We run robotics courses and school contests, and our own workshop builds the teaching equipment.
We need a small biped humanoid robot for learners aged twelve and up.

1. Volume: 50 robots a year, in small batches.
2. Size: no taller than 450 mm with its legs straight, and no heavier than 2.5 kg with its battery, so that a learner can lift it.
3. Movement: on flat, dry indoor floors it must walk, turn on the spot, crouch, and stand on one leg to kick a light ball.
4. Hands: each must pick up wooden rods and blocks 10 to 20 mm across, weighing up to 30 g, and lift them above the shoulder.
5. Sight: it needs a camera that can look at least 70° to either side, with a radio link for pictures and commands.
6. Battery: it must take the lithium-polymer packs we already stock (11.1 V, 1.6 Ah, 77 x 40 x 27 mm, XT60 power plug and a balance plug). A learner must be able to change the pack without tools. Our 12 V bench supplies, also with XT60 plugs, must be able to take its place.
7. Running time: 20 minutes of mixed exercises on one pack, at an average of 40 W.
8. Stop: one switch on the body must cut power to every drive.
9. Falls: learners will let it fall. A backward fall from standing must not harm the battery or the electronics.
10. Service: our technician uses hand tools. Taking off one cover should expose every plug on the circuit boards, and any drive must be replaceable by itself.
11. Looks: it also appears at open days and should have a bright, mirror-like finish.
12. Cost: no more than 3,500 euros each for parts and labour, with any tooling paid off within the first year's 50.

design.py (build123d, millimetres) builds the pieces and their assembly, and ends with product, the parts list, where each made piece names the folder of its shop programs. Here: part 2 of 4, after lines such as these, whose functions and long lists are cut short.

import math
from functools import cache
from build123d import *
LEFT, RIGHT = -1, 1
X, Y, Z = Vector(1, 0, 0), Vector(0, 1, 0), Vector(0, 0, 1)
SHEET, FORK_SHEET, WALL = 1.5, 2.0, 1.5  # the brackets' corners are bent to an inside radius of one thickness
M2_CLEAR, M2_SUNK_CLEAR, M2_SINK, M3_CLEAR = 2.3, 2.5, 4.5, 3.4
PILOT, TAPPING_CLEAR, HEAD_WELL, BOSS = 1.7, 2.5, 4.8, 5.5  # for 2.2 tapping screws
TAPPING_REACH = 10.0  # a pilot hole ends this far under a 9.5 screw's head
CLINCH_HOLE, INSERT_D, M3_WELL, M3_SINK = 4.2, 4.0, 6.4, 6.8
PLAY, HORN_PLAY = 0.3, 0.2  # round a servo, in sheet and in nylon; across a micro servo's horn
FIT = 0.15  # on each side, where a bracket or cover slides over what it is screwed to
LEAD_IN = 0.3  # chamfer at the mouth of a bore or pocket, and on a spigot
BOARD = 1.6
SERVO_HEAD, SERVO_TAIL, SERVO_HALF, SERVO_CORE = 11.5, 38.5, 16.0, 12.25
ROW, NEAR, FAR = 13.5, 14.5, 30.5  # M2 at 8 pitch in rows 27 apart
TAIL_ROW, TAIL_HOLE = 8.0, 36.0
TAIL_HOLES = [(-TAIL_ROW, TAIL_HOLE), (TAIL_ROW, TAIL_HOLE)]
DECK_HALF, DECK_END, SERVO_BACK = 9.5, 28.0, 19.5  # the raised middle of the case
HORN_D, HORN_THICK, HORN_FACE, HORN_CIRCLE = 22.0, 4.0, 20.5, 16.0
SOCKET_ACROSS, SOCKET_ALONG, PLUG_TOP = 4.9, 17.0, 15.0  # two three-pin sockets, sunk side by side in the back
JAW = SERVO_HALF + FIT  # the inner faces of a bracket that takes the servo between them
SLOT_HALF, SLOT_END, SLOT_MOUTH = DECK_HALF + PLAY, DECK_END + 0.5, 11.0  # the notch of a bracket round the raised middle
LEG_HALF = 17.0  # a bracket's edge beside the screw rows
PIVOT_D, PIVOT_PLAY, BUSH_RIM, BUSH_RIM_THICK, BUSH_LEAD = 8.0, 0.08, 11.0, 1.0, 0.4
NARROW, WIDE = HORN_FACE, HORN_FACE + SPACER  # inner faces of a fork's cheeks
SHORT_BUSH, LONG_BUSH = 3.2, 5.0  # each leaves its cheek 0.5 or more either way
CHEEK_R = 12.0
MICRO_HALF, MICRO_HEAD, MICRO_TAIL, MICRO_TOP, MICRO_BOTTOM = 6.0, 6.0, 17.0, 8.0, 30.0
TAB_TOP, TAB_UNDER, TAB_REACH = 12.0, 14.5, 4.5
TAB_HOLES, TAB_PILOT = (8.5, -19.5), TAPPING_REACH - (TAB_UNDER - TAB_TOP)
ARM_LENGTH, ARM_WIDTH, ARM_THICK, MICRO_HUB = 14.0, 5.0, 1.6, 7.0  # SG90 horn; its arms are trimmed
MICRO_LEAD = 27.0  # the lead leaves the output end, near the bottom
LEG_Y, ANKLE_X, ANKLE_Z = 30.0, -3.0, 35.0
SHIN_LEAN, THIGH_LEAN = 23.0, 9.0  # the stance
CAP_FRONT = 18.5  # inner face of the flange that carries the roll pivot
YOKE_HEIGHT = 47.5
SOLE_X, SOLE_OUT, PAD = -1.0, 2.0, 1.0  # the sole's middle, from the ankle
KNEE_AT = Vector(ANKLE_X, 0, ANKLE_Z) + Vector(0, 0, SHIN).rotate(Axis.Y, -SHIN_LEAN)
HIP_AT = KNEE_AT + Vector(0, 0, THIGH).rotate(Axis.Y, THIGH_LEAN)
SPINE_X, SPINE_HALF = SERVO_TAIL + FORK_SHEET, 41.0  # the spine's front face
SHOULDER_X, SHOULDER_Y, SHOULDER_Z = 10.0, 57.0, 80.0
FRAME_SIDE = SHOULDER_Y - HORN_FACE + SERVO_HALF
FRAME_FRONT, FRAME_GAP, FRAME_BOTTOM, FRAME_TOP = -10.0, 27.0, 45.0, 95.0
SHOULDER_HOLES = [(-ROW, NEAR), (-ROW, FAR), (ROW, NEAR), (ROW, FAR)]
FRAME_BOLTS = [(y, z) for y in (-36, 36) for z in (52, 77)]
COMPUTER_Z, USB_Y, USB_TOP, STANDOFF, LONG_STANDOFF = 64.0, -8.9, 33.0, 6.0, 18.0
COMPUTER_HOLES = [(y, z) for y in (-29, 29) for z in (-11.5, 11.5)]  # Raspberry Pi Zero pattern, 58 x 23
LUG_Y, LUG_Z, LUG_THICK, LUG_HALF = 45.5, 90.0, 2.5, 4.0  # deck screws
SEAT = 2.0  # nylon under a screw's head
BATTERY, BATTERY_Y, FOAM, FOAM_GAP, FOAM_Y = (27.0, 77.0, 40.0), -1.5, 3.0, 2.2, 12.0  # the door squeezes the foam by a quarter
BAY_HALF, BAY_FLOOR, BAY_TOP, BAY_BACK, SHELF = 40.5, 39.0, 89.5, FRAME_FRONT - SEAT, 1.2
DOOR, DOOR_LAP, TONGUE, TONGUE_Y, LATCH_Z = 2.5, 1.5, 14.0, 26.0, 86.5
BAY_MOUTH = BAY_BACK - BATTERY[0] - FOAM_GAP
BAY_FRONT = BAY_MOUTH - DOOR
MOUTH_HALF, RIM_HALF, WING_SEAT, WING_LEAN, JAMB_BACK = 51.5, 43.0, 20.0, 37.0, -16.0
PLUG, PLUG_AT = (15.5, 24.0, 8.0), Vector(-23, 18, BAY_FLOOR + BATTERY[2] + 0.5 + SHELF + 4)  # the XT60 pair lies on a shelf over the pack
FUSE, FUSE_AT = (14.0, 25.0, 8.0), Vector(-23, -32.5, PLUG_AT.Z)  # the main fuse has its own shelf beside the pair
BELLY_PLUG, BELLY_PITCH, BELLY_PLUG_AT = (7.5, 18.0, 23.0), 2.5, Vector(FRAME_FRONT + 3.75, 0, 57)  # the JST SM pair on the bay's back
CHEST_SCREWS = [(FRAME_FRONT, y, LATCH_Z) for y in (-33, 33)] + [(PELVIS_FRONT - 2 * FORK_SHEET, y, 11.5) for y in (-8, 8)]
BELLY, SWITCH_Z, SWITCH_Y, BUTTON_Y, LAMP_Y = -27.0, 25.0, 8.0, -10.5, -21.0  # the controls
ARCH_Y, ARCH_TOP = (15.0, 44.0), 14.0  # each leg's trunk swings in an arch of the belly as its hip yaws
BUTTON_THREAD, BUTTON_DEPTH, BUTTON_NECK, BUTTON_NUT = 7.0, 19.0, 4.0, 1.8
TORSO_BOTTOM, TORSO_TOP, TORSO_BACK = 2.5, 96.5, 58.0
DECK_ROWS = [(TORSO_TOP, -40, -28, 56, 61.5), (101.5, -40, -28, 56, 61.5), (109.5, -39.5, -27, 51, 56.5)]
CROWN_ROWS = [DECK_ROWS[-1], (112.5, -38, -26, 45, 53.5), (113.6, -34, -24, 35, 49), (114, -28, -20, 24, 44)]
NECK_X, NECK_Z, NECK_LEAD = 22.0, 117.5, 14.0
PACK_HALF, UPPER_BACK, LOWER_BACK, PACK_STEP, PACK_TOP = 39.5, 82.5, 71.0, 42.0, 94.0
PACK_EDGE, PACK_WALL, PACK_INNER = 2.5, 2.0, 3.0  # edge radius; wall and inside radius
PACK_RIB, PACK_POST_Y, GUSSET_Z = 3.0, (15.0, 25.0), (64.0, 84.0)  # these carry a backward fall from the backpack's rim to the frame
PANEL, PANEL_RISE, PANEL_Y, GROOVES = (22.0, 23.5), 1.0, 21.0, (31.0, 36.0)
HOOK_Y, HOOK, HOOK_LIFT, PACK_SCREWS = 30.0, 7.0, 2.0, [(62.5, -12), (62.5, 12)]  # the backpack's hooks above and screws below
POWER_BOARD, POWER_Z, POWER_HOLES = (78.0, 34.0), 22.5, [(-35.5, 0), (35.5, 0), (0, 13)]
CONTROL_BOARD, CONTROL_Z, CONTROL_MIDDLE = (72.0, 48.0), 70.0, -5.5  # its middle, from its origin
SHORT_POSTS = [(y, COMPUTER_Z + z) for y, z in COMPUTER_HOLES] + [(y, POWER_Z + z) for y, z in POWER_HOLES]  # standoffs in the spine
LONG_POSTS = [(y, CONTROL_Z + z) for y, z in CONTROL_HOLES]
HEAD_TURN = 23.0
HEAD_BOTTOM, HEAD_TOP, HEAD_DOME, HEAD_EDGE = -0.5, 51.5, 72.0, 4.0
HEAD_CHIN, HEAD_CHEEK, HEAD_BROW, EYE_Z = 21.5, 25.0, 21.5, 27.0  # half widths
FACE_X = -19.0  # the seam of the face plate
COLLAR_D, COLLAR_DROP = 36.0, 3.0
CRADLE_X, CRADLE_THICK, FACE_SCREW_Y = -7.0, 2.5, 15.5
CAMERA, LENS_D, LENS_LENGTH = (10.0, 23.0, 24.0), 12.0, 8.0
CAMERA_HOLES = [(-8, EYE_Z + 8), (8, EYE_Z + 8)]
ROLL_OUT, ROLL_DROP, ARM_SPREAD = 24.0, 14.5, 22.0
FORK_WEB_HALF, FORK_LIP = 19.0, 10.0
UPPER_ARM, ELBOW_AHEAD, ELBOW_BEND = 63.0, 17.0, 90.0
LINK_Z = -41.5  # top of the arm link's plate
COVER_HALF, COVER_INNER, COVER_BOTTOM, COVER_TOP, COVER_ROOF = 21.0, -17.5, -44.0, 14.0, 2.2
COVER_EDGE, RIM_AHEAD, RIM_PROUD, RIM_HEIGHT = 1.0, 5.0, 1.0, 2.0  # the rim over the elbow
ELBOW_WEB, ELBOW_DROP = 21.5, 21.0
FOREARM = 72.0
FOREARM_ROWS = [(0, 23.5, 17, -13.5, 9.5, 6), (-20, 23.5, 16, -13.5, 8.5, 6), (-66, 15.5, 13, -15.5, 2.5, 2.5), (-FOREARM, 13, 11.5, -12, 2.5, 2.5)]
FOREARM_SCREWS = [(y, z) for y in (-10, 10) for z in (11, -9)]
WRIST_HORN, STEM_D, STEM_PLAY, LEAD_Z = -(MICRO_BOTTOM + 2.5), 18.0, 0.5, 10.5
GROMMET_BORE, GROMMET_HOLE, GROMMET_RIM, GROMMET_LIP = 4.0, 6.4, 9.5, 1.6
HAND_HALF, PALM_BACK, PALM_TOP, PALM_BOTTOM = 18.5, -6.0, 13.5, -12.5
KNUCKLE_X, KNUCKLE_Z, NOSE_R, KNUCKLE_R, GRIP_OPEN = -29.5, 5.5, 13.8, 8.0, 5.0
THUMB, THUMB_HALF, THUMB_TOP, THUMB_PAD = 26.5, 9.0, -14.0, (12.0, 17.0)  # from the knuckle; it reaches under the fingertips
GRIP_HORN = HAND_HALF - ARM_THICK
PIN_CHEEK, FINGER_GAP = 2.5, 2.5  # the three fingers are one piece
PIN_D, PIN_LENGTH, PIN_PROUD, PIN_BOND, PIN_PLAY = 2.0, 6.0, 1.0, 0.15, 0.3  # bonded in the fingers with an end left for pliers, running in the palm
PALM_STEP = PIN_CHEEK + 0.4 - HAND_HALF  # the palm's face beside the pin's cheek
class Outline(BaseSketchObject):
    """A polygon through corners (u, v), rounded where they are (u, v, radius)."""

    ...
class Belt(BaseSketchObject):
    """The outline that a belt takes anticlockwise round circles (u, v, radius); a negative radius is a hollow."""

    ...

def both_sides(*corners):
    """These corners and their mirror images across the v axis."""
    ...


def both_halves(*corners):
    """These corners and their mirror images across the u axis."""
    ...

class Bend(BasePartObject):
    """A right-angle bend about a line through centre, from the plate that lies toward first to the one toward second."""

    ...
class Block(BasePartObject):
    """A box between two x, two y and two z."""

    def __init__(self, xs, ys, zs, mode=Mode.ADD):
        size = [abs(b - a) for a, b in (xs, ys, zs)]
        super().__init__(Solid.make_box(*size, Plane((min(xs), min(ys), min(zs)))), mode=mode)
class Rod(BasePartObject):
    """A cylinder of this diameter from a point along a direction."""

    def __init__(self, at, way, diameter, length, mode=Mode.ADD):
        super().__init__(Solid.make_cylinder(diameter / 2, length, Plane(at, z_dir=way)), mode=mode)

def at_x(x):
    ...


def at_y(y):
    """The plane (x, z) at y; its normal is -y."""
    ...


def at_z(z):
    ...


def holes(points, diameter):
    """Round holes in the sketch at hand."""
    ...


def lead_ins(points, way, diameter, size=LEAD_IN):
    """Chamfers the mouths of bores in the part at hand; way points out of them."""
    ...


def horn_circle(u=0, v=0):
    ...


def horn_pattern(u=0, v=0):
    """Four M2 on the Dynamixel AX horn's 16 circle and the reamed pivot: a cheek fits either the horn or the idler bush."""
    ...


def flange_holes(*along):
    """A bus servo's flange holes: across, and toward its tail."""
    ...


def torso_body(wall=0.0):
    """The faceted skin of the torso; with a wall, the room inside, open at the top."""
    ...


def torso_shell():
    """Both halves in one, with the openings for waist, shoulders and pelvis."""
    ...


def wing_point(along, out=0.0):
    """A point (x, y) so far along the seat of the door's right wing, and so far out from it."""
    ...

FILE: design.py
def make_chest_cover():
    """Front half of the torso. The battery bay's rim, floor and roof stand on the chest frame, so that a fall goes round the pack."""
    pack_top, jamb = BAY_FLOOR + BATTERY[2], wing_point(WING_SEAT)
    with BuildPart() as cover:
        add(torso_shell())
        split(bisect_by=at_x(SHOULDER_X), keep=Keep.BOTTOM)
        with BuildSketch(at_x(BAY_FRONT)):
            Outline(*both_sides((RIM_HALF, BAY_FLOOR - 4.5, 2.5), (RIM_HALF, BAY_TOP + 3.5, 1.5)))
        extrude(amount=8)
        with BuildSketch(at_z(BAY_FLOOR - WALL)):  # the seats of the door's wings
            Outline(*both_halves(wing_point(0), jamb, (JAMB_BACK, jamb[1])))
        extrude(amount=BAY_TOP - BAY_FLOOR + 2 * WALL)
        Block((JAMB_BACK, FRAME_FRONT), (-BAY_HALF, BAY_HALF), (BAY_FLOOR, BAY_TOP + WALL))
        Block((JAMB_BACK, FRAME_FRONT), (-MOUTH_HALF, MOUTH_HALF), (BAY_FLOOR - WALL, BAY_FLOOR))
        with BuildSketch(at_x(BAY_FRONT)):
            Outline(*both_sides((MOUTH_HALF, BAY_FLOOR, 2), (MOUTH_HALF, BAY_TOP, 2)))
        extrude(amount=BAY_BACK - BAY_FRONT, mode=Mode.SUBTRACT)
        Block((BAY_FRONT, BAY_MOUTH), (-MOUTH_HALF, MOUTH_HALF), (BAY_FLOOR - DOOR_LAP, BAY_TOP + DOOR_LAP), Mode.SUBTRACT)
        for side in (LEFT, RIGHT):  # the pack's end stops
            end = BATTERY_Y + side * (BATTERY[1] / 2 + 0.5)
            with BuildSketch(at_z(BAY_FLOOR)):
                Outline((BAY_BACK + SEAT, end), (BAY_BACK - 11, end), (BAY_BACK - 14, end + side), (BAY_BACK - 14, end + side * 2.5), (BAY_BACK + SEAT, end + side * 2.5))
            extrude(amount=14)
        Block((PLUG_AT.X - PLUG[0] / 2, BAY_BACK), (PLUG_AT.Y - PLUG[1] / 2, PLUG_AT.Y + PLUG[1] / 2), (pack_top + 0.5, pack_top + 0.5 + SHELF))
        Block((FUSE_AT.X - FUSE[0] / 2, BAY_BACK), (-BAY_HALF, FUSE_AT.Y + FUSE[1] / 2), (pack_top + 0.5, pack_top + 0.5 + SHELF))
        with BuildSketch(at_x(FRAME_FRONT)):  # the belly socket stands between these ribs
            foot, beside = BELLY_PLUG_AT.Z - BELLY_PLUG[2] / 2, BELLY_PLUG[1] / 2 + PLAY
            for side in (LEFT, RIGHT):
                Outline(*((side * y, foot + z) for y, z in ((beside - 2, 0), (beside, 0), (beside, 10), (beside + WALL, 10), (beside + WALL, -WALL), (beside - 2, -WALL))))
        extrude(amount=5)
        with BuildSketch(at_x(BELLY)):
            for side in (LEFT, RIGHT):
                Outline(*((side * y, *rest) for y, *rest in ((ARCH_Y[0], 0), (ARCH_Y[1], 0), (ARCH_Y[1], ARCH_TOP, 5), (ARCH_Y[0], ARCH_TOP, 5))))
        extrude(amount=FRAME_FRONT - BELLY, mode=Mode.SUBTRACT)
        for y in (-TONGUE_Y, TONGUE_Y):
            Block((BAY_MOUTH - FIT, BAY_MOUTH + WALL + 1), (y - TONGUE / 2 - PLAY, y + TONGUE / 2 + PLAY), (BAY_FLOOR - 3.4, BAY_FLOOR), Mode.SUBTRACT)
        with BuildSketch(at_x(BAY_MOUTH)):  # the thumb screw's boss, which also keeps the pack down
            Outline(*both_sides((4.5, pack_top + 1, 4), (4.5, BAY_TOP)))
        extrude(amount=7)
        Rod((BAY_MOUTH, 0, LATCH_Z), X, INSERT_D, 5.5, Mode.SUBTRACT)
        with BuildSketch(at_x(BAY_BACK)):  # way for the power board's lead and its plug
            with Locations((-6, BAY_TOP - 6.5)):
                RectangleRounded(24, 12, 3)
        extrude(amount=SEAT, mode=Mode.SUBTRACT)
        for x, y, z in CHEST_SCREWS[:2]:
            Rod((x, y, z), -X, M3_CLEAR + PLAY, SEAT, Mode.SUBTRACT)
        for x, y, z in CHEST_SCREWS[2:]:
            Rod((x, y, z), -X, M3_WELL + 2 * WALL, x - BELLY)
            Rod((x, y, z), -X, M3_CLEAR + PLAY, SEAT, Mode.SUBTRACT)
            Rod((x - SEAT, y, z), -X, M3_WELL, x - BELLY, Mode.SUBTRACT)
        Rod((BELLY, BUTTON_Y, SWITCH_Z), X, 11, BUTTON_NECK)
        with BuildSketch(at_x(BELLY)):
            with Locations((SWITCH_Y, SWITCH_Z)):
                Rectangle(19.2, 12.9)  # KCD1 rocker cut-out
            with Locations((BUTTON_Y, SWITCH_Z)):
                Circle((BUTTON_THREAD + PLAY) / 2)
            with Locations((LAMP_Y, SWITCH_Z)):
                Circle(1.6)
        extrude(amount=BUTTON_NECK, mode=Mode.SUBTRACT)
    return cover.part


def make_battery_door():
    """Its wings close the mouth's ends. Two tongues stand behind the bay's sill, and a thumb screw draws the top shut."""
    lap, wing, knuckle = DOOR_LAP - PLAY, WING_SEAT - 3, RIM_HALF + DOOR * math.tan(math.radians(45 - WING_LEAN / 2))
    with BuildPart() as door:
        with BuildSketch(at_z(BAY_FLOOR - lap)):
            Outline(*both_halves((BAY_FRONT, knuckle, DOOR), (*wing_point(wing, DOOR), 1.5), wing_point(wing, FIT), (BAY_MOUTH, RIM_HALF + 2 * FIT)))
        extrude(amount=BAY_TOP - BAY_FLOOR + 2 * lap)
        Rod((BAY_FRONT, 0, LATCH_Z), X, M3_CLEAR + PLAY, DOOR, Mode.SUBTRACT)
        with BuildSketch(at_y(TONGUE_Y), at_y(-TONGUE_Y)):
            Outline((BAY_MOUTH, BAY_FLOOR + 4), (BAY_MOUTH, BAY_FLOOR - 3, 0.5), (BAY_MOUTH + WALL, BAY_FLOOR - 3, 0.5), (BAY_MOUTH + WALL, BAY_FLOOR + 2))
        extrude(amount=TONGUE / 2, both=True)
    return door.part


def make_back_cover():
    """Rear half of the torso. Its sleeves slide over the long standoffs, and the controller board shuts them in.
    Under the backpack's rim, ribs and posts stand on the spine, and gussets on the chest frame's corners."""
    spine, wall, rim = SPINE_X + FORK_SHEET, TORSO_BACK - WALL / 2, PACK_HALF - PACK_WALL
    step, top, beside = POWER_Z + POWER_BOARD[1] / 2 + 1, FRAME_TOP - 2, POWER_BOARD[0] / 2 + 0.5
    window = both_sides((36.5, 8, 2), (36.5, 39, 2), (25, 39, 2), (25, 50, 2), (36.5, 50, 2), (36.5, 79.5, 2), (25, 79.5, 2), (25, 92, 2))
    with BuildPart() as gussets:
        for z in GUSSET_Z:
            for side in (LEFT, RIGHT):
                Block((spine, wall), (side * (rim + 1), side * SHOULDER_Y), (z - PACK_RIB / 2, z + PACK_RIB / 2))
                Block((SPINE_X + FIT, spine), (side * (SPINE_HALF + 0.5), side * (FRAME_SIDE - SHEET)), (z - PACK_RIB / 2, z + PACK_RIB / 2))
        add(torso_body(WALL / 2), mode=Mode.INTERSECT)
    with BuildPart() as cover:
        add(torso_shell())
        split(bisect_by=at_x(SHOULDER_X), keep=Keep.TOP)
        with BuildSketch(at_x(TORSO_BACK)):  # the plugs and leads pass here
            Outline(*window)
        extrude(amount=-WALL, mode=Mode.SUBTRACT)
        add(gussets.part)
        for side in (LEFT, RIGHT):
            Block((spine, wall), (side * rim, side * (rim + PACK_RIB)), (step, top + 1))
            Block((spine, wall), (side * beside, side * (beside + WALL)), (TORSO_BOTTOM + WALL + 2, step))
            Block((spine, TORSO_BACK), [side * y for y in PACK_POST_Y], (top - PACK_RIB + 0.5, top + 1))
        for y, z in LONG_POSTS:  # a web ties each sleeve to its rib
            Block((spine, wall), (y, math.copysign(rim, y)), (z - PACK_RIB / 2, z + PACK_RIB / 2))
        for y, z in FRAME_BOLTS:
            Rod((spine, y, z), X, M3_WELL + 0.4, 3, Mode.SUBTRACT)
        for y in (-HOOK_Y, HOOK_Y):
            Block((TORSO_BACK - WALL, TORSO_BACK), (y - HOOK / 2 - PLAY, y + HOOK / 2 + PLAY), (PACK_TOP - 2 * WALL - HOOK_LIFT - PLAY, PACK_TOP - WALL + PLAY), Mode.SUBTRACT)
        for y, z in LONG_POSTS:
            Rod((spine, y, z), X, 7.4, SPINE_X + LONG_STANDOFF - spine)
            Rod((spine, y, z), X, CLINCH_HOLE + 2 * PLAY, LONG_STANDOFF, Mode.SUBTRACT)
            lead_ins([(spine, y, z)], -X, CLINCH_HOLE + 2 * PLAY)
        for x, y in PACK_SCREWS:
            Block((TORSO_BACK - WALL, x + BOSS / 2), (y - BOSS / 2, y + BOSS / 2), (TORSO_BOTTOM + PACK_WALL, TORSO_BOTTOM + PACK_WALL + 6.5))
            Rod((x, y, TORSO_BOTTOM + PACK_WALL), Z, PILOT, 6.5, Mode.SUBTRACT)
    return cover.part


def pack_outline(wall):
    """The backpack from the side: a deep tier over a shallow one."""
    upper, lower, top, bottom = UPPER_BACK - wall, LOWER_BACK - wall, PACK_TOP - wall, TORSO_BOTTOM + wall
    return [(TORSO_BACK, bottom), (lower, bottom), (lower, PACK_STEP + wall), (upper, PACK_STEP + wall), (upper, top), (TORSO_BACK, top)]


def pack_body(wall=0.0):
    """The two tiers with their rounded edges; with a wall, the room inside."""
    with BuildPart() as body:
        with BuildSketch(Plane.XZ):
            Outline(*pack_outline(wall))
        extrude(amount=PACK_HALF - wall, both=True)
        upright = body.edges().filter_by(Axis.Z).group_by(Axis.X)
        crown = body.faces().sort_by(Axis.Z)[-1].edges().filter_by_position(Axis.X, TORSO_BACK + 1, UPPER_BACK)
        fillet(upright[-1] + crown, PACK_INNER if wall else PACK_EDGE)
        fillet(body.edges().filter_by(Axis.Z).filter_by_position(Axis.X, LOWER_BACK - wall - 1, LOWER_BACK), 1 if wall else PACK_EDGE)
    return body.part


def make_backpack():
    """A lid in two tiers, with two raised panels. No lead or board hangs on it: it is lifted onto its hooks and screwed from below."""
    roof, inner = PACK_TOP - WALL, TORSO_BACK - WALL - FIT
    hook = [(TORSO_BACK + 3, roof), (inner, roof), (inner, roof + HOOK_LIFT - 0.5), (inner - 0.5, roof + HOOK_LIFT), (inner - WALL, roof + HOOK_LIFT),
            (inner - WALL, roof - WALL), (TORSO_BACK + 3, roof - WALL)]
    with BuildPart() as pack:
        add(pack_body())
        with BuildSketch(at_y(PANEL_Y), at_y(-PANEL_Y)):  # the panels run up through the rounded edge
            Outline((UPPER_BACK - 3, PACK_TOP), (UPPER_BACK + PANEL_RISE, PACK_TOP, 1), (UPPER_BACK + PANEL_RISE, PACK_TOP - PANEL[1], 0.5), (UPPER_BACK - 3, PACK_TOP - PANEL[1]))
        extrude(amount=PANEL[0] / 2, both=True)
        add(pack_body(PACK_WALL), mode=Mode.SUBTRACT)
        for z in GROOVES:
            Block((LOWER_BACK - 0.5, LOWER_BACK), (-PACK_HALF, PACK_HALF), (z - 0.8, z + 0.8), Mode.SUBTRACT)
        with BuildSketch(at_y(HOOK_Y), at_y(-HOOK_Y)):
            Outline(*hook)
        extrude(amount=HOOK / 2, both=True)
        with BuildSketch(at_z(PACK_STEP)):  # the buzzer is heard, and the converters are aired, through the step's underside
            with Locations(((LOWER_BACK + UPPER_BACK) / 2, 0)), GridLocations(0, 6, 1, 11):
                SlotOverall(7, 2.5)
        extrude(amount=PACK_WALL, mode=Mode.SUBTRACT)
        for x, y in PACK_SCREWS:
            Rod((x, y, TORSO_BOTTOM), Z, TAPPING_CLEAR, PACK_WALL, Mode.SUBTRACT)
    return pack.part


@cache
def deck_body(wall=0.0):
    """A band, a bevel and a shallow crown; with a wall, the room under them."""
    def plan(front, corner, half, back):
        return both_halves((front + wall, 0.4 * half, 2 * (half - wall) / 3), (corner + wall, half - wall, (half - wall) / 5), (back - wall, half - wall, 4 - wall))

    lower = (0, 0.4 * wall, wall)
    with BuildPart() as body:
        for (z, *row), drop in zip(DECK_ROWS, lower):
            with BuildSketch(at_z(z - drop)):
                Outline(*plan(*row))
        loft(ruled=True)
        for z, *row in CROWN_ROWS:
            with BuildSketch(at_z(z - wall)):
                Outline(*plan(*row))
        loft()
    return body.part


def make_deck():
    """Shoulder deck: the neck servo hangs under it, and four lugs stand on the chest frame."""
    top, tabs = CROWN_ROWS[-1][0], NECK_Z - TAB_TOP
    with BuildPart() as inner:
        for face, way in ((FRAME_FRONT, -1), (SPINE_X, 1)):
            lug = [(-3, top), (-3, FRAME_TOP), (FIT, FRAME_TOP), (FIT, LUG_Z - LUG_HALF + 0.8), (FIT + 0.8, LUG_Z - LUG_HALF), (LUG_THICK, LUG_Z - LUG_HALF), (LUG_THICK, top)]
            with BuildSketch(at_y(LUG_Y), at_y(-LUG_Y)):
                Outline(*((face + way * x, z) for x, z in lug))
            extrude(amount=LUG_HALF, both=True)
            for y in (-LUG_Y, LUG_Y):
                Rod((face, y, LUG_Z), way * X, M3_CLEAR, LUG_THICK, Mode.SUBTRACT)
        for along in TAB_HOLES:
            Rod((NECK_X + along, 0, tabs), Z, BOSS + 0.5, top - tabs)
            Rod((NECK_X + along, 0, tabs), Z, PILOT, TAB_PILOT, Mode.SUBTRACT)
        Block((NECK_X - MICRO_TAIL - PLAY, NECK_X + MICRO_HEAD + PLAY), (-7, 7), (tabs, top), Mode.SUBTRACT)
    with BuildPart() as deck:
        add(deck_body())
        add(deck_body(WALL), mode=Mode.SUBTRACT)
        add(inner.part & (deck_body(WALL / 2) + Block((-50, 70), (-60, 60), (0, TORSO_TOP + 1), Mode.PRIVATE)))
        Rod((NECK_X, 0, top), -Z, 12.4, 4, Mode.SUBTRACT)
        with BuildSketch(at_z(top)):  # way for the camera lead and its 1.25 pitch plug
            with Locations((NECK_X + NECK_LEAD + 0.5, 0)):
                RectangleRounded(4.5, 8, 1)
        extrude(amount=-4, mode=Mode.SUBTRACT)
    return deck.part


# ================================================================ head
def horn_pocket(at, way, along, depth):
    """Keys a micro servo's horn into the part at hand: at is the horn's face, way points to the servo."""
    floor = Plane(at, x_dir=along, z_dir=way)
    with BuildSketch(floor, floor.offset(depth - LEAD_IN)) as pocket:
        SlotOverall(ARM_LENGTH + HORN_PLAY, ARM_WIDTH + HORN_PLAY)
    bottom, mouth = pocket.sketch.faces().sort_by(Axis(at, way))
    extrude(bottom, depth, mode=Mode.SUBTRACT)
    extrude(mouth, LEAD_IN, taper=-45, mode=Mode.SUBTRACT)
    Rod(at, way, MICRO_HUB + PLAY, depth, Mode.SUBTRACT)
    lead_ins([Vector(at) + way * depth], way, MICRO_HUB + PLAY)
    Rod(at, -way, M2_CLEAR, 2 * SEAT, Mode.SUBTRACT)


@cache
def head_body(wall=0.0):
    """A barrelled cube under a domed top; with a wall, the room inside, open below."""
    chin, cheek, brow = (half - wall for half in (HEAD_CHIN, HEAD_CHEEK, HEAD_BROW))
    with BuildPart() as body:
        for plane, mode in ((Plane.XZ, Mode.ADD), (Plane.YZ, Mode.INTERSECT)):
            with BuildSketch(plane):
                with BuildLine():
                    for side in (-1, 1):
                        ThreePointArc((side * chin, HEAD_BOTTOM), (side * cheek, EYE_Z), (side * brow, HEAD_TOP + 1))
                    Line((-chin, HEAD_BOTTOM), (chin, HEAD_BOTTOM))
                    Line((-brow, HEAD_TOP + 1), (brow, HEAD_TOP + 1))
                make_face()
            extrude(amount=30, both=True, mode=mode)
        with Locations(Location((0, 0, HEAD_TOP - HEAD_DOME), (90, 0, -90))):
            Sphere(HEAD_DOME - wall, mode=Mode.INTERSECT)
        fillet(body.edges().filter_by_position(Axis.Z, HEAD_BOTTOM + 5, HEAD_TOP), HEAD_EDGE - wall)
    return body.part


def make_head_shell():
    boss_face = CRADLE_X + CRADLE_THICK
    with BuildPart() as bosses:
        for y in (-FACE_SCREW_Y, FACE_SCREW_Y):
            Rod((boss_face, y, EYE_Z), X, BOSS, 35)
            Rod((boss_face, y, EYE_Z), X, PILOT, 7, Mode.SUBTRACT)
        add(head_body(WALL / 2), mode=Mode.INTERSECT)
    with BuildPart() as shell:
        add(head_body())
        add(head_body(WALL), mode=Mode.SUBTRACT)
        split(bisect_by=at_x(FACE_X), keep=Keep.TOP)
        add(bosses.part)
    return shell.part


def make_face_plate():
    """The front of the head, with the lens opening."""
    with BuildPart() as bosses:
        for y in (-FACE_SCREW_Y, FACE_SCREW_Y):
            Rod((CRADLE_X, y, EYE_Z), -X, HEAD_WELL + 2.4, 25)
        add(head_body(WALL / 2), mode=Mode.INTERSECT)
    with BuildPart() as face:
        add(head_body())
        add(head_body(WALL), mode=Mode.SUBTRACT)
        split(bisect_by=at_x(FACE_X), keep=Keep.BOTTOM)
        add(bosses.part)
        Rod((FACE_X, 0, EYE_Z), -X, LENS_D + 1, 12, Mode.SUBTRACT)
        for y in (-FACE_SCREW_Y, FACE_SCREW_Y):
            Rod((CRADLE_X, y, EYE_Z), -X, TAPPING_CLEAR, SEAT, Mode.SUBTRACT)
            Rod((CRADLE_X - SEAT, y, EYE_Z), -X, HEAD_WELL, 25, Mode.SUBTRACT)
    return face.part


def make_neck_collar():
    """Sits on the pan servo's horn, closes the head from below and carries the camera's cradle."""
    half = HEAD_CHIN - WALL - 0.4
    with BuildPart() as collar:
        Rod((0, 0, 0), -Z, COLLAR_D, COLLAR_DROP)
        with BuildSketch():
            RectangleRounded(2 * half, 2 * half, 3)
        extrude(amount=SEAT)
        with BuildSketch(at_x(CRADLE_X)):
            Outline(*both_sides((half, SEAT), (half, EYE_Z + 12, 4)))
            holes(CAMERA_HOLES, M2_CLEAR)
            holes([(-FACE_SCREW_Y, EYE_Z), (FACE_SCREW_Y, EYE_Z)], TAPPING_CLEAR)
            holes([(0, EYE_Z - 6)], 10)
        extrude(amount=CRADLE_THICK)
        for y, z in CAMERA_HOLES:
            Rod((CRADLE_X + SEAT, y, z), X, HEAD_WELL, CRADLE_THICK, Mode.SUBTRACT)
        with BuildSketch(at_y(15), at_y(-13)):
            Outline((CRADLE_X, SEAT), (CRADLE_X, 16), (-16, SEAT))
        extrude(amount=2)
        with BuildSketch(at_z(SEAT)):  # the camera lead swings in this slot
            SlotArc(Edge.make_circle(NECK_LEAD, start_angle=-84, end_angle=84), 4.4)
        extrude(amount=-SEAT - COLLAR_DROP, mode=Mode.SUBTRACT)
        horn_pocket((0, 0, 0), -Z, X, COLLAR_DROP)
    return collar.part


# ================================================================ arms
def make_shoulder_fork():
    """The origin is on the pitch horn's face; the arm is toward +y."""
    t = SHEET
    half, top = WIDE - t, FORK_WEB_HALF - 2 * t
    with BuildPart() as fork:
        with BuildSketch(at_x(WIDE)):
            Outline((2 * t, -FORK_WEB_HALF), (ROLL_OUT, -ROLL_DROP), (FORK_LIP, top), (FORK_LIP, FORK_WEB_HALF), (2 * t + 1, FORK_WEB_HALF), (2 * t + 1, top), (2 * t, top))
            Belt((ROLL_OUT, -ROLL_DROP, 14), (FORK_LIP, FORK_WEB_HALF, 0), (2 * t + 1, 0, 0), (2 * t, -FORK_WEB_HALF, 0))
            horn_pattern(ROLL_OUT, -ROLL_DROP)
        extrude(amount=t)
        lead_ins([(WIDE + t, ROLL_OUT, -ROLL_DROP)], X, PIVOT_D)
        Bend((half, 2 * t, (top - FORK_WEB_HALF) / 2), X, -Y, top + FORK_WEB_HALF)
        mirror(about=Plane.YZ)
        with BuildSketch(at_y(t)):
            Outline(*both_sides((half, -FORK_WEB_HALF), (half, top)))
            horn_pattern()
        extrude(amount=t)
        Bend((0, 2 * t, top), Z, -Y, 2 * (half - t))
        Block((t - half, half - t), (2 * t, FORK_LIP), (FORK_WEB_HALF - t, FORK_WEB_HALF))
    return fork.part


def elbow_point(across, along):
    """A point of the elbow servo's face in the upper arm's (x, z)."""
    return along - ELBOW_AHEAD, across - UPPER_ARM


def make_arm_link():
    """Two flanges up to the roll servo, two down to the elbow servo. The origin is on the roll axis."""
    t = SHEET
    half, up, down = JAW - t, LINK_Z + t, LINK_Z - 2 * t
    front, rear, tail = -9.0, half - t, SERVO_TAIL - ELBOW_AHEAD
    jaw = [(-LEG_HALF, SERVO_TAIL, 2), (-LEG_HALF, SLOT_MOUTH, 2), (-SLOT_HALF, SLOT_MOUTH, 1), (-SLOT_HALF, SLOT_END, 1.5), (SLOT_HALF, SLOT_END, 1.5),
           (SLOT_HALF, SLOT_MOUTH, 1), (ROW, SLOT_MOUTH, 2)]
    with BuildPart() as link:
        with BuildSketch(at_x(JAW)):
            Outline(*both_sides((half, up), (LEG_HALF, up + 5, 2), (LEG_HALF, -SLOT_MOUTH, 2), (SLOT_HALF, -SLOT_MOUTH, 1), (SLOT_HALF, -SLOT_END, 1.5)))
            holes([(u, -v) for u, v in flange_holes(NEAR, FAR)], M2_CLEAR)
        extrude(amount=t)
        Bend((half, 0, up), X, -Z, 2 * half)
        mirror(about=Plane.YZ)
        with BuildSketch(at_y(JAW + t), at_y(-JAW)):
            Outline((front, down), (rear, down), (tail, down - 5, 2), *((*elbow_point(u, v), r) for u, v, r in jaw))
            holes([elbow_point(*hole) for hole in flange_holes(NEAR) + TAIL_HOLES], M2_CLEAR)
        extrude(amount=t)
        for side in (-1, 1):
            Bend(((front + rear) / 2, side * half, down), side * Y, Z, rear - front)
        with BuildSketch(at_z(LINK_Z - t)):
            Rectangle(2 * half, 2 * half)
            RectangleRounded(10, 20, 3, mode=Mode.SUBTRACT)  # way for the leads
        extrude(amount=t)
    return link.part


def arm_cover_side(wall=0.0, roof=0.0):
    """Across the upper arm, from below: slightly full outside, chamfered at the shoulder."""
    return [(COVER_INNER, COVER_BOTTOM), (19.5 - wall, COVER_BOTTOM), (20.5 - wall, -22, 150), (19 - roof, 2 - roof / 2, 5 - roof), (8 - roof / 2, COVER_TOP - roof, 5 - roof)]


def make_right_arm_cover():
    """Slides over the roll servo from outside (+y); two of the servo's front screws hold it."""
    link = JAW + SHEET
    with BuildPart() as cover:
        with BuildSketch(Plane.YZ):
            Outline(*arm_cover_side(), (-8, COVER_TOP), (COVER_INNER, 3))
        extrude(amount=COVER_HALF, both=True)
        ends = cover.faces().filter_by(Axis.X).edges()
        fillet(ends.filter_by_position(Axis.Y, COVER_INNER + 1, 30).filter_by_position(Axis.Z, COVER_BOTTOM + 1, COVER_TOP + 1), COVER_EDGE)
        with BuildSketch(at_z(COVER_BOTTOM)):  # the rim over the elbow
            outside, ahead = arm_cover_side()[1][0] + RIM_PROUD, -COVER_HALF - RIM_AHEAD
            Outline((COVER_HALF, 10), (COVER_HALF, outside, 1), (ahead, outside, 1), (ahead, 10, 3))
        extrude(amount=RIM_HEIGHT)
        with BuildSketch(Plane.YZ):
            Outline(*arm_cover_side(WALL, COVER_ROOF), (COVER_INNER, COVER_TOP - COVER_ROOF))
        extrude(amount=COVER_HALF - 1.2, both=True, mode=Mode.SUBTRACT)
        with BuildSketch(Plane.YZ):
            Outline(*both_halves((COVER_INNER - 1, HORN_D / 2 + 0.5), (HORN_D / 2 + 0.5, HORN_D / 2 + 0.5, HORN_D / 2 + 0.4)))
        extrude(amount=COVER_HALF, both=True, mode=Mode.SUBTRACT)
        Block((-link, 1 - COVER_HALF), (COVER_INNER, 19), (-FAR - 4, -FAR + 4))
        with BuildSketch(at_x(-COVER_HALF)):  # the window over the servo's sockets
            Outline((COVER_INNER, 0), (COVER_INNER, -SOCKET_ALONG - 7.5), (DECK_HALF + 1, -SOCKET_ALONG - 7.5, 2), (DECK_HALF + 1, 0))
        extrude(amount=WALL, mode=Mode.SUBTRACT)
        with BuildSketch(at_z(-FAR - 6)):  # ribs that steady it on the link
            Outline((link + PLAY, 19), (link + PLAY, COVER_INNER + 3), (COVER_HALF - 1, COVER_INNER), (COVER_HALF - 1, 19))
        extrude(amount=3)
        Block((1 - COVER_HALF, COVER_HALF - 1), (LEG_HALF, 19), (-FAR - 6, -FAR - 3))
        for y in (-ROW, ROW):
            Rod((-link, y, -FAR), -X, M2_CLEAR, 4, Mode.SUBTRACT)
            Rod((-link - SEAT, y, -FAR), -X, HEAD_WELL, 4, Mode.SUBTRACT)
    return cover.part


def make_left_arm_cover():
    with BuildPart() as cover:
        add(mirror(make_right_arm_cover(), Plane.XZ, mode=Mode.PRIVATE))
    return cover.part


def make_elbow_cover():
    """Caps the elbow servo's tail and underside. The origin is on the roll axis."""
    link, back, top = JAW + SHEET + FIT, SERVO_TAIL - ELBOW_AHEAD + PLAY, COVER_BOTTOM - 1.5
    bottom, front, rim = -UPPER_ARM - LEG_HALF - PLAY, 2.0, TAIL_HOLE - ELBOW_AHEAD - 4
    with BuildPart() as cover:
        with BuildSketch(Plane.XZ):
            Outline((back + WALL, top, 1), (back + WALL, bottom - WALL, 3.5), (front, bottom - WALL), (front, bottom + 5), (rim, bottom + 5, 2), (rim, top))
            holes([elbow_point(*hole) for hole in TAIL_HOLES], M2_CLEAR)
        extrude(amount=link + WALL, both=True)
        with BuildSketch(Plane.XZ):
            Outline((back, top), (back, bottom, 2), (front, bottom), (front, top))
        extrude(amount=link, both=True, mode=Mode.SUBTRACT)
        with BuildSketch(at_z(top)):  # lead-ins
            for x in (front, rim):
                Outline(*both_halves((x, link + 2 * LEAD_IN), (x + 4 * LEAD_IN, link)))
        extrude(amount=bottom - top, mode=Mode.SUBTRACT)
    return cover.part

def make_elbow_fork():
    """Cranked down from the elbow axis, its origin; the forearm is toward -x."""
    t = SHEET
    root, half = t - ELBOW_WEB, NARROW - t
    top, bottom = (z - ELBOW_DROP for z in FOREARM_ROWS[0][2:4])
    with BuildPart() as fork:
        with BuildSketch(at_y(NARROW + t)):
            Belt((0, 0, CHEEK_R + 1), (root, top, 0), (root, bottom, 0), (root + 4, bottom + 3, 3))
            horn_pattern()
        extrude(amount=t)
        lead_ins([Y * (NARROW + t)], Y, PIVOT_D)
        Bend((root, half, (top + bottom) / 2), -X, Y, top - bottom)
        mirror(about=Plane.XZ)
        with BuildSketch(at_x(-ELBOW_WEB - t)):
            Outline(*both_sides((half, bottom), (half, top)))
            holes([(y, z - ELBOW_DROP) for y, z in FOREARM_SCREWS], TAPPING_CLEAR)
            holes([(0, LEAD_Z - ELBOW_DROP)], GROMMET_HOLE)
            with Locations((0, top)):  # the hand's leads are laid in through this slit with their plugs on
                Rectangle(2, 2 * (top + ELBOW_DROP - LEAD_Z), mode=Mode.SUBTRACT)
        extrude(amount=t)
    return fork.part


@cache
def forearm_body(wall=0.0):
    """Eight-sided at the elbow, nearly square at the wrist; with a wall, the room inside."""
    with BuildPart() as body:
        for x, half, top, bottom, upper, lower in FOREARM_ROWS[:3] if wall else FOREARM_ROWS:
            half, top, bottom, upper, lower = half - wall, top - wall, bottom + wall, upper - 0.6 * wall, lower - 0.6 * wall
            with BuildSketch(at_x(x + wall * (x < -60))):
                Outline(*both_sides((half - upper, top, 1.5), (half, top - upper, 1.5), (half, bottom + lower, 1.5), (half - lower, bottom, 1.5)))
        loft(ruled=True)
    return body.part


def make_forearm():
    """The origin is on the wrist axis, at the elbow fork's web. The wrist servo goes in from there."""
    tabs = WRIST_HORN + TAB_TOP
    with BuildPart() as inner:
        with BuildSketch(at_x(tabs)):
            Rectangle(60, 40)
            with Locations((0, LEAD_Z)):
                SlotOverall(14, 5.5, mode=Mode.SUBTRACT)
            with Locations((0, MICRO_HALF)):  # the grip servo's lead is laid in from the servo's window
                Rectangle(4, MICRO_HALF, mode=Mode.SUBTRACT)
        extrude(amount=-WALL)
        for along in TAB_HOLES:
            Rod((tabs, -along, 0), -X, BOSS + 0.5, TAB_PILOT + 1)
            Rod((tabs, -along, 0), -X, PILOT, TAB_PILOT, Mode.SUBTRACT)
        Block((tabs, tabs - TAB_PILOT - 1), (-MICRO_HEAD - PLAY, MICRO_TAIL + PLAY), (-MICRO_HALF - PLAY, MICRO_HALF + PLAY), Mode.SUBTRACT)
        for y, z in FOREARM_SCREWS:
            Block((0, -TAPPING_REACH), (y - 2.7, y + 2.7), (z - math.copysign(2.6, z), 2 * z))
            Rod((0, y, z), -X, PILOT, TAPPING_REACH - SHEET, Mode.SUBTRACT)
        add(forearm_body(WALL / 2), mode=Mode.INTERSECT)
    with BuildPart() as forearm:
        add(forearm_body())
        add(forearm_body(WALL), mode=Mode.SUBTRACT)
        add(inner.part)
        Rod((-FOREARM, 0, 0), X, STEM_D + STEM_PLAY, 8, Mode.SUBTRACT)
        lead_ins([-X * FOREARM], -X, STEM_D + STEM_PLAY, 2 * LEAD_IN)
    return forearm.part


def make_left_palm():
    """Stem, wrist ring, palm and thumb. The origin is the forearm's nose; the grip servo goes in from +y."""
    horn, knuckle = FOREARM + WRIST_HORN, (KNUCKLE_X, KNUCKLE_Z)
    inner, tabs, outlet = GRIP_HORN - ARM_THICK - 0.4, GRIP_HORN - TAB_UNDER, GRIP_HORN - MICRO_LEAD
    floor, nose = KNUCKLE_Z - MICRO_HALF - 2.5, KNUCKLE_X - MICRO_HEAD - 4  # of the lead's channel
    thumb = [(0, PALM_BOTTOM - KNUCKLE_Z), (0, -9), (-10, -9), (-13, THUMB_TOP), (-THUMB, THUMB_TOP), (-THUMB, THUMB_TOP - 2, 1), (6 - THUMB, PALM_BOTTOM - KNUCKLE_Z, 4)]
    with BuildPart() as palm:
        with BuildSketch(Plane.XZ):
            with Locations(knuckle):
                Circle(NOSE_R)
            Outline((KNUCKLE_X - 20, PALM_TOP), (KNUCKLE_X - 20, PALM_BOTTOM), (PALM_BACK, PALM_BOTTOM), (PALM_BACK, PALM_TOP), mode=Mode.INTERSECT)
            Outline((KNUCKLE_X - 3, PALM_TOP), (KNUCKLE_X - 3, PALM_BOTTOM), (PALM_BACK, PALM_BOTTOM), (PALM_BACK, PALM_TOP))
        extrude(amount=HAND_HALF, both=True)
        fillet(palm.faces().sort_by(Axis.X)[-1].edges(), 1)
        for face, way, depth in ((HAND_HALF, -Y, HAND_HALF - inner), (-HAND_HALF, Y, HAND_HALF + PALM_STEP)):
            with BuildSketch(at_y(face)):  # the fingers' cheeks lie flush in these steps
                Outline((KNUCKLE_X + 13, PALM_TOP + 1), (KNUCKLE_X + 9, KNUCKLE_Z - 9.5, 8), (KNUCKLE_X - 20, KNUCKLE_Z - 12), (KNUCKLE_X - 20, PALM_TOP + 1))
            extrude(amount=depth, dir=way, mode=Mode.SUBTRACT)
        with BuildSketch(Plane.XZ):
            with Locations(knuckle):
                Outline(*thumb)
        extrude(amount=THUMB_HALF, both=True)
        with BuildSketch(Plane.XZ):  # the wrist ring, with a groove against the palm
            Outline((PALM_BACK, 0), (PALM_BACK, 10.5), (PALM_BACK + 1.5, 10.5), (PALM_BACK + 1.5, 12, 1), (-0.5, 12, 1), (-0.5, 0))
        revolve(axis=Axis.X)
        Rod((-1, 0, 0), X, STEM_D, horn + ARM_THICK + 1)
        chamfer(palm.edges().group_by(Axis.X)[-1], 2 * LEAD_IN)
        Rod((horn - SEAT, 0, 0), -X, STEM_D - 3, horn - SEAT + 4, Mode.SUBTRACT)
        Rod((0, 0, 0), -X, HEAD_WELL, 60, Mode.SUBTRACT)  # for the driver, to the wrist horn's screw
        horn_pocket((horn, 0, 0), X, Y, ARM_THICK)
        heights = (KNUCKLE_Z - MICRO_HALF - PLAY, KNUCKLE_Z + MICRO_HALF + PLAY)
        Block((KNUCKLE_X - MICRO_HEAD - PLAY, KNUCKLE_X + MICRO_TAIL + PLAY), (GRIP_HORN - MICRO_BOTTOM - 0.2, HAND_HALF), heights, Mode.SUBTRACT)
        with BuildSketch(at_y(HAND_HALF)):
            with Locations((KNUCKLE_X + (MICRO_TAIL - MICRO_HEAD) / 2, KNUCKLE_Z)):
                RectangleRounded(MICRO_HEAD + MICRO_TAIL + 2 * (TAB_REACH + PLAY), 2 * (MICRO_HALF + PLAY), 1.8)
        extrude(amount=HAND_HALF - tabs, mode=Mode.SUBTRACT)
        Rod((KNUCKLE_X - TAB_HOLES[1], tabs, KNUCKLE_Z), -Y, PILOT, TAB_PILOT, Mode.SUBTRACT)  # the pocket keys the servo, and one screw keeps it in
        # The servo's lead slides down a groove in front of it, runs back under it and through the stem, and leaves by a slot that is
        # open to the stem's end: it is laid, plug first, before the stem goes into the forearm
        Block((nose, KNUCKLE_X), (outlet - 2, tabs), (KNUCKLE_Z - 2.4, KNUCKLE_Z + 2.4), Mode.SUBTRACT)
        with BuildSketch(at_y(outlet)):
            Outline((nose, KNUCKLE_Z), (nose, floor, 3), (-15, floor), (-15, KNUCKLE_Z))
        extrude(amount=2, both=True, mode=Mode.SUBTRACT)
        Block((-20, -9), (outlet - 2, 0), (floor, KNUCKLE_Z - MICRO_HALF), Mode.SUBTRACT)
        Rod((0, -2, -2), -X, 9, 15, Mode.SUBTRACT)
        Block((horn - 22, horn - SEAT), (-4, 4), (0, STEM_D), Mode.SUBTRACT)
        Block((horn - SEAT, horn + ARM_THICK), (-2, 2), (5.5, STEM_D), Mode.SUBTRACT)
        Rod((KNUCKLE_X, PALM_STEP, KNUCKLE_Z), Y, PIN_D + PIN_PLAY, 4, Mode.SUBTRACT)
        lead_ins([(KNUCKLE_X, PALM_STEP, KNUCKLE_Z)], -Y, PIN_D + PIN_PLAY)
    return palm.part


def make_right_palm():
    with BuildPart() as palm:
        add(mirror(make_left_palm(), Plane.XZ, mode=Mode.PRIVATE))
    return palm.part


def make_thumb_pad():
    with BuildPart() as pad:
        with BuildSketch():
            RectangleRounded(*THUMB_PAD, 1)
        extrude(amount=PAD)
    return pad.part


def make_left_fingers():
    """Three fingers on one bridge between two cheeks, shut on the thumb's pad; they hold rods and blocks up to 24 across. The origin is on the knuckle axis; the horn is toward +y."""
    width, tip = (2 * HAND_HALF - 2 * FINGER_GAP) / 3, THUMB_TOP + PAD
    bridge = [(-14.3, 2), (-18, 2, 2), (-19.5, -1), (-18, -3), (-14.6, -3)]
    finger = [(-14.3, 2), (-20, 2, 4), (-26, -5, 4), (-25.5, tip, 1), (-22, tip, 0.6), (-22, -6.5, 3), (-19.5, -3, 2), (-14.6, -3)]
    with BuildPart() as fingers:
        with BuildSketch(Plane.XZ):
            Outline(*bridge)
        extrude(amount=HAND_HALF, both=True)
        with BuildSketch(*(at_y(HAND_HALF - k * (width + FINGER_GAP)) for k in range(3))):
            Outline(*finger)
        extrude(amount=width)
        for face, thick in ((HAND_HALF, 2 * ARM_THICK), (PIN_CHEEK - HAND_HALF, PIN_CHEEK)):
            with BuildSketch(at_y(face)):
                Belt((0, 0, KNUCKLE_R), (-16, -0.5, 2.5))
            extrude(amount=thick)
        with BuildSketch(at_y(GRIP_HORN)):  # slides onto the horn from in front: the hub runs in the wide part, and one arm keys into the narrow end
            with Locations((KNUCKLE_R / 2, 0)):
                SlotOverall(ARM_LENGTH + HORN_PLAY + KNUCKLE_R, ARM_WIDTH + HORN_PLAY)
                SlotCenterToCenter(KNUCKLE_R, MICRO_HUB + PLAY)
        extrude(amount=ARM_THICK, mode=Mode.SUBTRACT)
        Rod((0, GRIP_HORN, 0), Y, M2_CLEAR, ARM_THICK, Mode.SUBTRACT)
        Rod((0, -HAND_HALF, 0), Y, PIN_D + PIN_BOND, PIN_CHEEK, Mode.SUBTRACT)
        lead_ins([-Y * HAND_HALF], -Y, PIN_D + PIN_BOND)
    return fingers.part


def make_right_fingers():
    with BuildPart() as fingers:
        add(mirror(make_left_fingers(), Plane.XZ, mode=Mode.PRIVATE))
    return fingers.part


# ================================================================ assembly
places, bodies = {}, {"torso": []}
groups, joints, drives, joins, tools = [], [], [], [], []
# Torque at stall in N m and speed without load in degrees a second. The bus servos are sold with figures for 12 V, and run at the pack's 11.1 V.
# A third of the stall torque is taken as lasting: a leg servo then draws 0.7 A and loses 2.5 W, which warms it by about 30 K, to 15 K under
# its cut-out. Their maker's fifth of stall is advice for smooth motion, not a limit of heat.
VOLTS = 11.1
RATINGS = {"Leg servo": (round(1.8 * VOLTS / 12, 2), round(582 * VOLTS / 12)), "Bus servo": (round(1.5 * VOLTS / 12, 2), round(354 * VOLTS / 12)), "Micro servo": (0.16, 500)}
# Screws in metal threads come with a dry locking patch; those in plastic hold by the thread's own grip.
M2X5, M2X6, M2X8, M2_5X5, M3X6, M3X8, M3X10 = PAN_SCREWS = [f"Screw M{size}, thread lock" for size in ("2x5", "2x6", "2x8", "2.5x5", "3x6", "3x8", "3x10")]
SUNK_M2X5, SUNK_M2X10, SUNK_M3X8 = SUNK_SCREWS = [f"Sunk screw M{size}, thread lock" for size in ("2x5", "2x10", "3x8")]


def spot(frame, point=(0, 0, 0)):
    return [round(v, 4) for v in (frame * Pos(point)).position]


def heading(frame, way):
    return [round(v, 6) for v in (frame * Pos(Vector(way).normalized())).position - frame.position]


def facing(frame, at, way, x_dir=None):
    """A place in frame whose z points along way."""
    return frame * Location(Plane(at, x_dir=x_dir, z_dir=way))


def servo_seat(frame, at, horn, tail):
    return facing(frame, at, horn, horn.cross(tail))


def fit(piece, body, place):
    """Places one more copy of a piece on a body, and gives its name."""
    places.setdefault(piece, []).append(place)
    copy = f"{piece}-{len(places[piece])}"
    bodies.setdefault(body, []).append(copy)
    return copy


def put(copies, frame=None, way=None, travel=20):
    """A step of the order: these copies come from way."""
    what = {"put": [copies] if isinstance(copies, str) else copies}
    return what if frame is None else {**what, "from": heading(frame, way), "travel": travel}


def slide(copies, frame, aside, way, travel):
    """A step in which a fork and a horn pass each other a little apart, and are then drawn together from aside."""
    return {**put(copies), "path": [[round(v * length, 4) for v in heading(frame, move)] for move, length in ((aside, 0.25), (way, travel))]}


def group(name, steps):
    groups.append({"group": name, "steps": steps})
    return "@" + name


def screws(piece, body, frame, heads, way):
    """Screws whose heads bear at these points and look along way."""
    return put([fit(piece, body, facing(frame, head, way)) for head in heads], frame, way, 14)


def case_screws(piece, body, seat, face, stack, points):
    """Screws through stack into a bus servo's horn side (face 1) or back (-1)."""
    return screws(piece, body, seat, [(u, -v, face * (SERVO_HALF + stack)) for u, v in points], face * Z)


def tab_screws(body, seat, face, tabs=TAB_HOLES):
    """A micro servo's screws, with their heads on the horn's side (face 1) or the other."""
    return screws("Tapping screw 9.5", body, seat, [(0, y, -TAB_TOP if face > 0 else -TAB_UNDER) for y in tabs], face * Z)


def horn_spacer(body, horn, servo):
    """Bonded with two of the horn's screws in to clock it."""
    spacer = fit("Horn spacer", body, horn * Pos(0, 0, HORN_FACE))
    joins.append([spacer, servo[1], "glue"])
    return put(spacer, horn, Z, 4)


def horn_screws(piece, body, horn, stack):
    return screws(piece, body, horn, [(x, y, HORN_FACE + stack) for x, y in horn_circle()], Z)


def idler(body, seat, long=False, foot=SERVO_BACK):
    """The bush and its screw opposite a horn."""
    bush, screw, length = ("Long bush", M3X10, LONG_BUSH) if long else ("Short bush", M3X8, SHORT_BUSH)
    return [put(fit(bush, body, facing(seat, (0, 0, -foot), -Z)), seat, -Z, 6),
            screws(screw, body, seat, [(0, 0, -foot - length - BUSH_RIM_THICK)], -Z)]


def driven_joint(name, on, moves, kind, case_body, seat, horn, axis, limits, posed=0.0, after=None):
    """One servo and its hinge. limits count from upright; posed is the angle as drawn. Gives the servo's two copies."""
    # The limits are the controller's, and depend on the pose: after names what has to get out of the way before a leg joint reaches its ends.
    # The hip rolls out fully with the thigh raised up to 60 degrees, 28 degrees at 85 and 16 at 100.
    # Beside the standing leg it yaws 35 out and 26 in, and further once that has made way.
    servo = [fit(f"{kind} case", case_body, seat), fit(f"{kind} horn", moves if case_body == on else on, horn)]
    stall, speed = RATINGS[kind]
    joints.append({"name": name, "type": "hinge", "on": on, "moves": moves, "at": spot(horn), "axis": axis, "range": [limit - posed for limit in limits],
                   **({"after": after} if after else {})})
    drives.append({"joint": name, "by": servo, "rated": round(stall / 3, 3), "peak": stall, "speed": speed, "brake": False})
    return servo


def clinch(body, sheet, frame, seats, way):
    nuts = [fit("Clinch nut", body, facing(frame, seat, way)) for seat in seats]
    joins.extend([nut, sheet, "press"] for nut in nuts)
    return put(nuts, frame, way, 4)


def heat_set(piece, body, host, frame, mouths, way):
    inserts = [fit(piece, body, facing(frame, mouth, way)) for mouth in mouths]
    joins.extend([insert, host, "press"] for insert in inserts)
    return put(inserts, frame, way, 8)


def servo_block(cap, body, frame, pitch_servo, roll_servo, pitch_seat, roll_seat, nuts=()):
    """The first steps of a hip or an ankle: two servos under their cap, which all twelve screws clamp directly."""
    cap = fit(cap, body, frame)
    return [put(cap), clinch(body, cap, frame, [(-CAP_FRONT, 0, 0)], X),
            *(clinch(body, cap, frame, [(x, face * JAW, z) for x, z in nuts], -face * Y) for face in (LEFT, RIGHT) if nuts),
            put(pitch_servo, frame, -Z, 55), put(roll_servo, frame, -Z, 55), case_screws(M2X5, body, roll_seat, 1, SHEET, flange_holes(NEAR, FAR)),
            *(case_screws(M2X5, body, pitch_seat, face, FIT + SHEET, flange_holes(NEAR, FAR)) for face in (1, -1))]


def name_of(side):
    return "left" if side == LEFT else "right"


TORSO = Pos(HIP_AT + Z * YOKE_HEIGHT)
HEAD = TORSO * Pos(NECK_X, 0, NECK_Z) * Rot(0, 0, HEAD_TURN)
HIP = {side: Pos(HIP_AT + Y * side * LEG_Y) for side in (LEFT, RIGHT)}
THIGH_FRAME = {side: HIP[side] * Rot(0, THIGH_LEAN, 0) for side in (LEFT, RIGHT)}
SHIN_FRAME = {side: Pos(KNEE_AT + Y * side * LEG_Y) * Rot(0, -SHIN_LEAN, 0) for side in (LEFT, RIGHT)}
ANKLE = {side: Pos(ANKLE_X, side * LEG_Y, ANKLE_Z) for side in (LEFT, RIGHT)}
SHOULDER = {side: TORSO * Pos(SHOULDER_X, side * SHOULDER_Y, SHOULDER_Z) for side in (LEFT, RIGHT)}
ARM = {side: SHOULDER[side] * Pos(0, side * ROLL_OUT, -ROLL_DROP) * Rot(side * ARM_SPREAD, 0, 0) for side in (LEFT, RIGHT)}
ELBOW = {side: ARM[side] * Pos(-ELBOW_AHEAD, 0, -UPPER_ARM) for side in (LEFT, RIGHT)}
FORE = {side: ELBOW[side] * Pos(-ELBOW_WEB - SHEET, 0, -ELBOW_DROP) for side in (LEFT, RIGHT)}
HAND = {side: FORE[side] * Pos(-FOREARM, 0, 0) for side in (LEFT, RIGHT)}
POWER_SEAT = facing(TORSO, (SPINE_X + STANDOFF, 0, POWER_Z), X, Y)
CONTROL_SEAT = facing(TORSO, (SPINE_X + LONG_STANDOFF, 0, CONTROL_Z), X, Y)


def build_frame():
    """Pelvis and chest frame with their four servos, the computer and the deck."""
    pelvis, frame = fit("Pelvis", "torso", TORSO), fit("Chest frame", "torso", TORSO)
    standoffs = [fit(piece, "torso", facing(TORSO, (SPINE_X, y, z), X)) for piece, posts in (("Standoff", SHORT_POSTS), ("Long standoff", LONG_POSTS)) for y, z in posts]
    joins.extend([standoff, pelvis, "press"] for standoff in standoffs)
    lugs = [(-LUG_Y, LUG_Z), (LUG_Y, LUG_Z)]
    steps = [put(pelvis), put(standoffs, TORSO, -X, 20), clinch("torso", pelvis, TORSO, [(x + FORK_SHEET, y, z) for x, y, z in CHEST_SCREWS[2:]], X)]
    chest = [put(frame), clinch("torso", frame, TORSO, [(SPINE_X - SHEET, y, z) for y, z in FRAME_BOLTS + lugs], -X),
             clinch("torso", frame, TORSO, [(FRAME_FRONT + SHEET, *at[-2:]) for at in CHEST_SCREWS[:2] + lugs], X)]
    for side in (LEFT, RIGHT):
        s = name_of(side)
        seat = servo_seat(TORSO, (0, side * LEG_Y, HORN_FACE), -Z, X)
        servo = driven_joint(f"{s} hip yaw", "torso", f"{s} hip yoke", "Bus servo", "torso", seat, seat, [0, 0, -side], (-45, 45))
        steps += [put(servo, TORSO, Z, 90), case_screws(SUNK_M2X5, "torso", seat, 1, FORK_SHEET, flange_holes(NEAR, FAR))]
        seat = servo_seat(SHOULDER[side], -Y * side * HORN_FACE, side * Y, -Z)
        servo = driven_joint(f"{s} shoulder pitch", "torso", f"{s} shoulder", "Bus servo", "torso", seat, seat, [0, 1, 0], (-45, 150))
        chest += [{"put": servo, "path": [[0, -side * 6, 0], [0, 0, 60]]}, case_screws(M2X5, "torso", seat, 1, SHEET, SHOULDER_HOLES)]
    seat = servo_seat(TORSO, (NECK_X, 0, NECK_Z), Z, -X)
    servo = driven_joint("head pan", "torso", "head", "Micro servo", "torso", seat, HEAD, [0, 0, 1], (-80, 80), HEAD_TURN)
    deck = [put(fit("Deck", "torso", TORSO)), put(servo[0], TORSO, -Z, 35), tab_screws("torso", seat, -1), put(servo[1], TORSO, Z, 12)]
    board = (SPINE_X + STANDOFF, 0, COMPUTER_Z)
    computer, plug = (fit(piece, "torso", facing(TORSO, board, X, Y)) for piece in ("Computer", "Computer plug"))
    joins.append([plug, computer, "press"])
    return steps + [
        put(group("chest", chest), TORSO, -X, 75),
        screws(M3X6, "torso", TORSO, [(SPINE_X + FORK_SHEET, y, z) for y, z in FRAME_BOLTS], X),
        put(computer, TORSO, X, 10),
        screws(M2_5X5, "torso", TORSO, [(board[0] + BOARD, y, COMPUTER_Z + z) for y, z in COMPUTER_HOLES], X),
        {**put(plug), "path": [[0, 0, 7], [15, 0, 0]]},
        put(group("deck", deck), TORSO, Z, 30),
        screws(M3X6, "torso", TORSO, [(SPINE_X + LUG_THICK, y, z) for y, z in lugs], X),
        screws(M3X6, "torso", TORSO, [(FRAME_FRONT - LUG_THICK, y, z) for y, z in lugs], -X)]
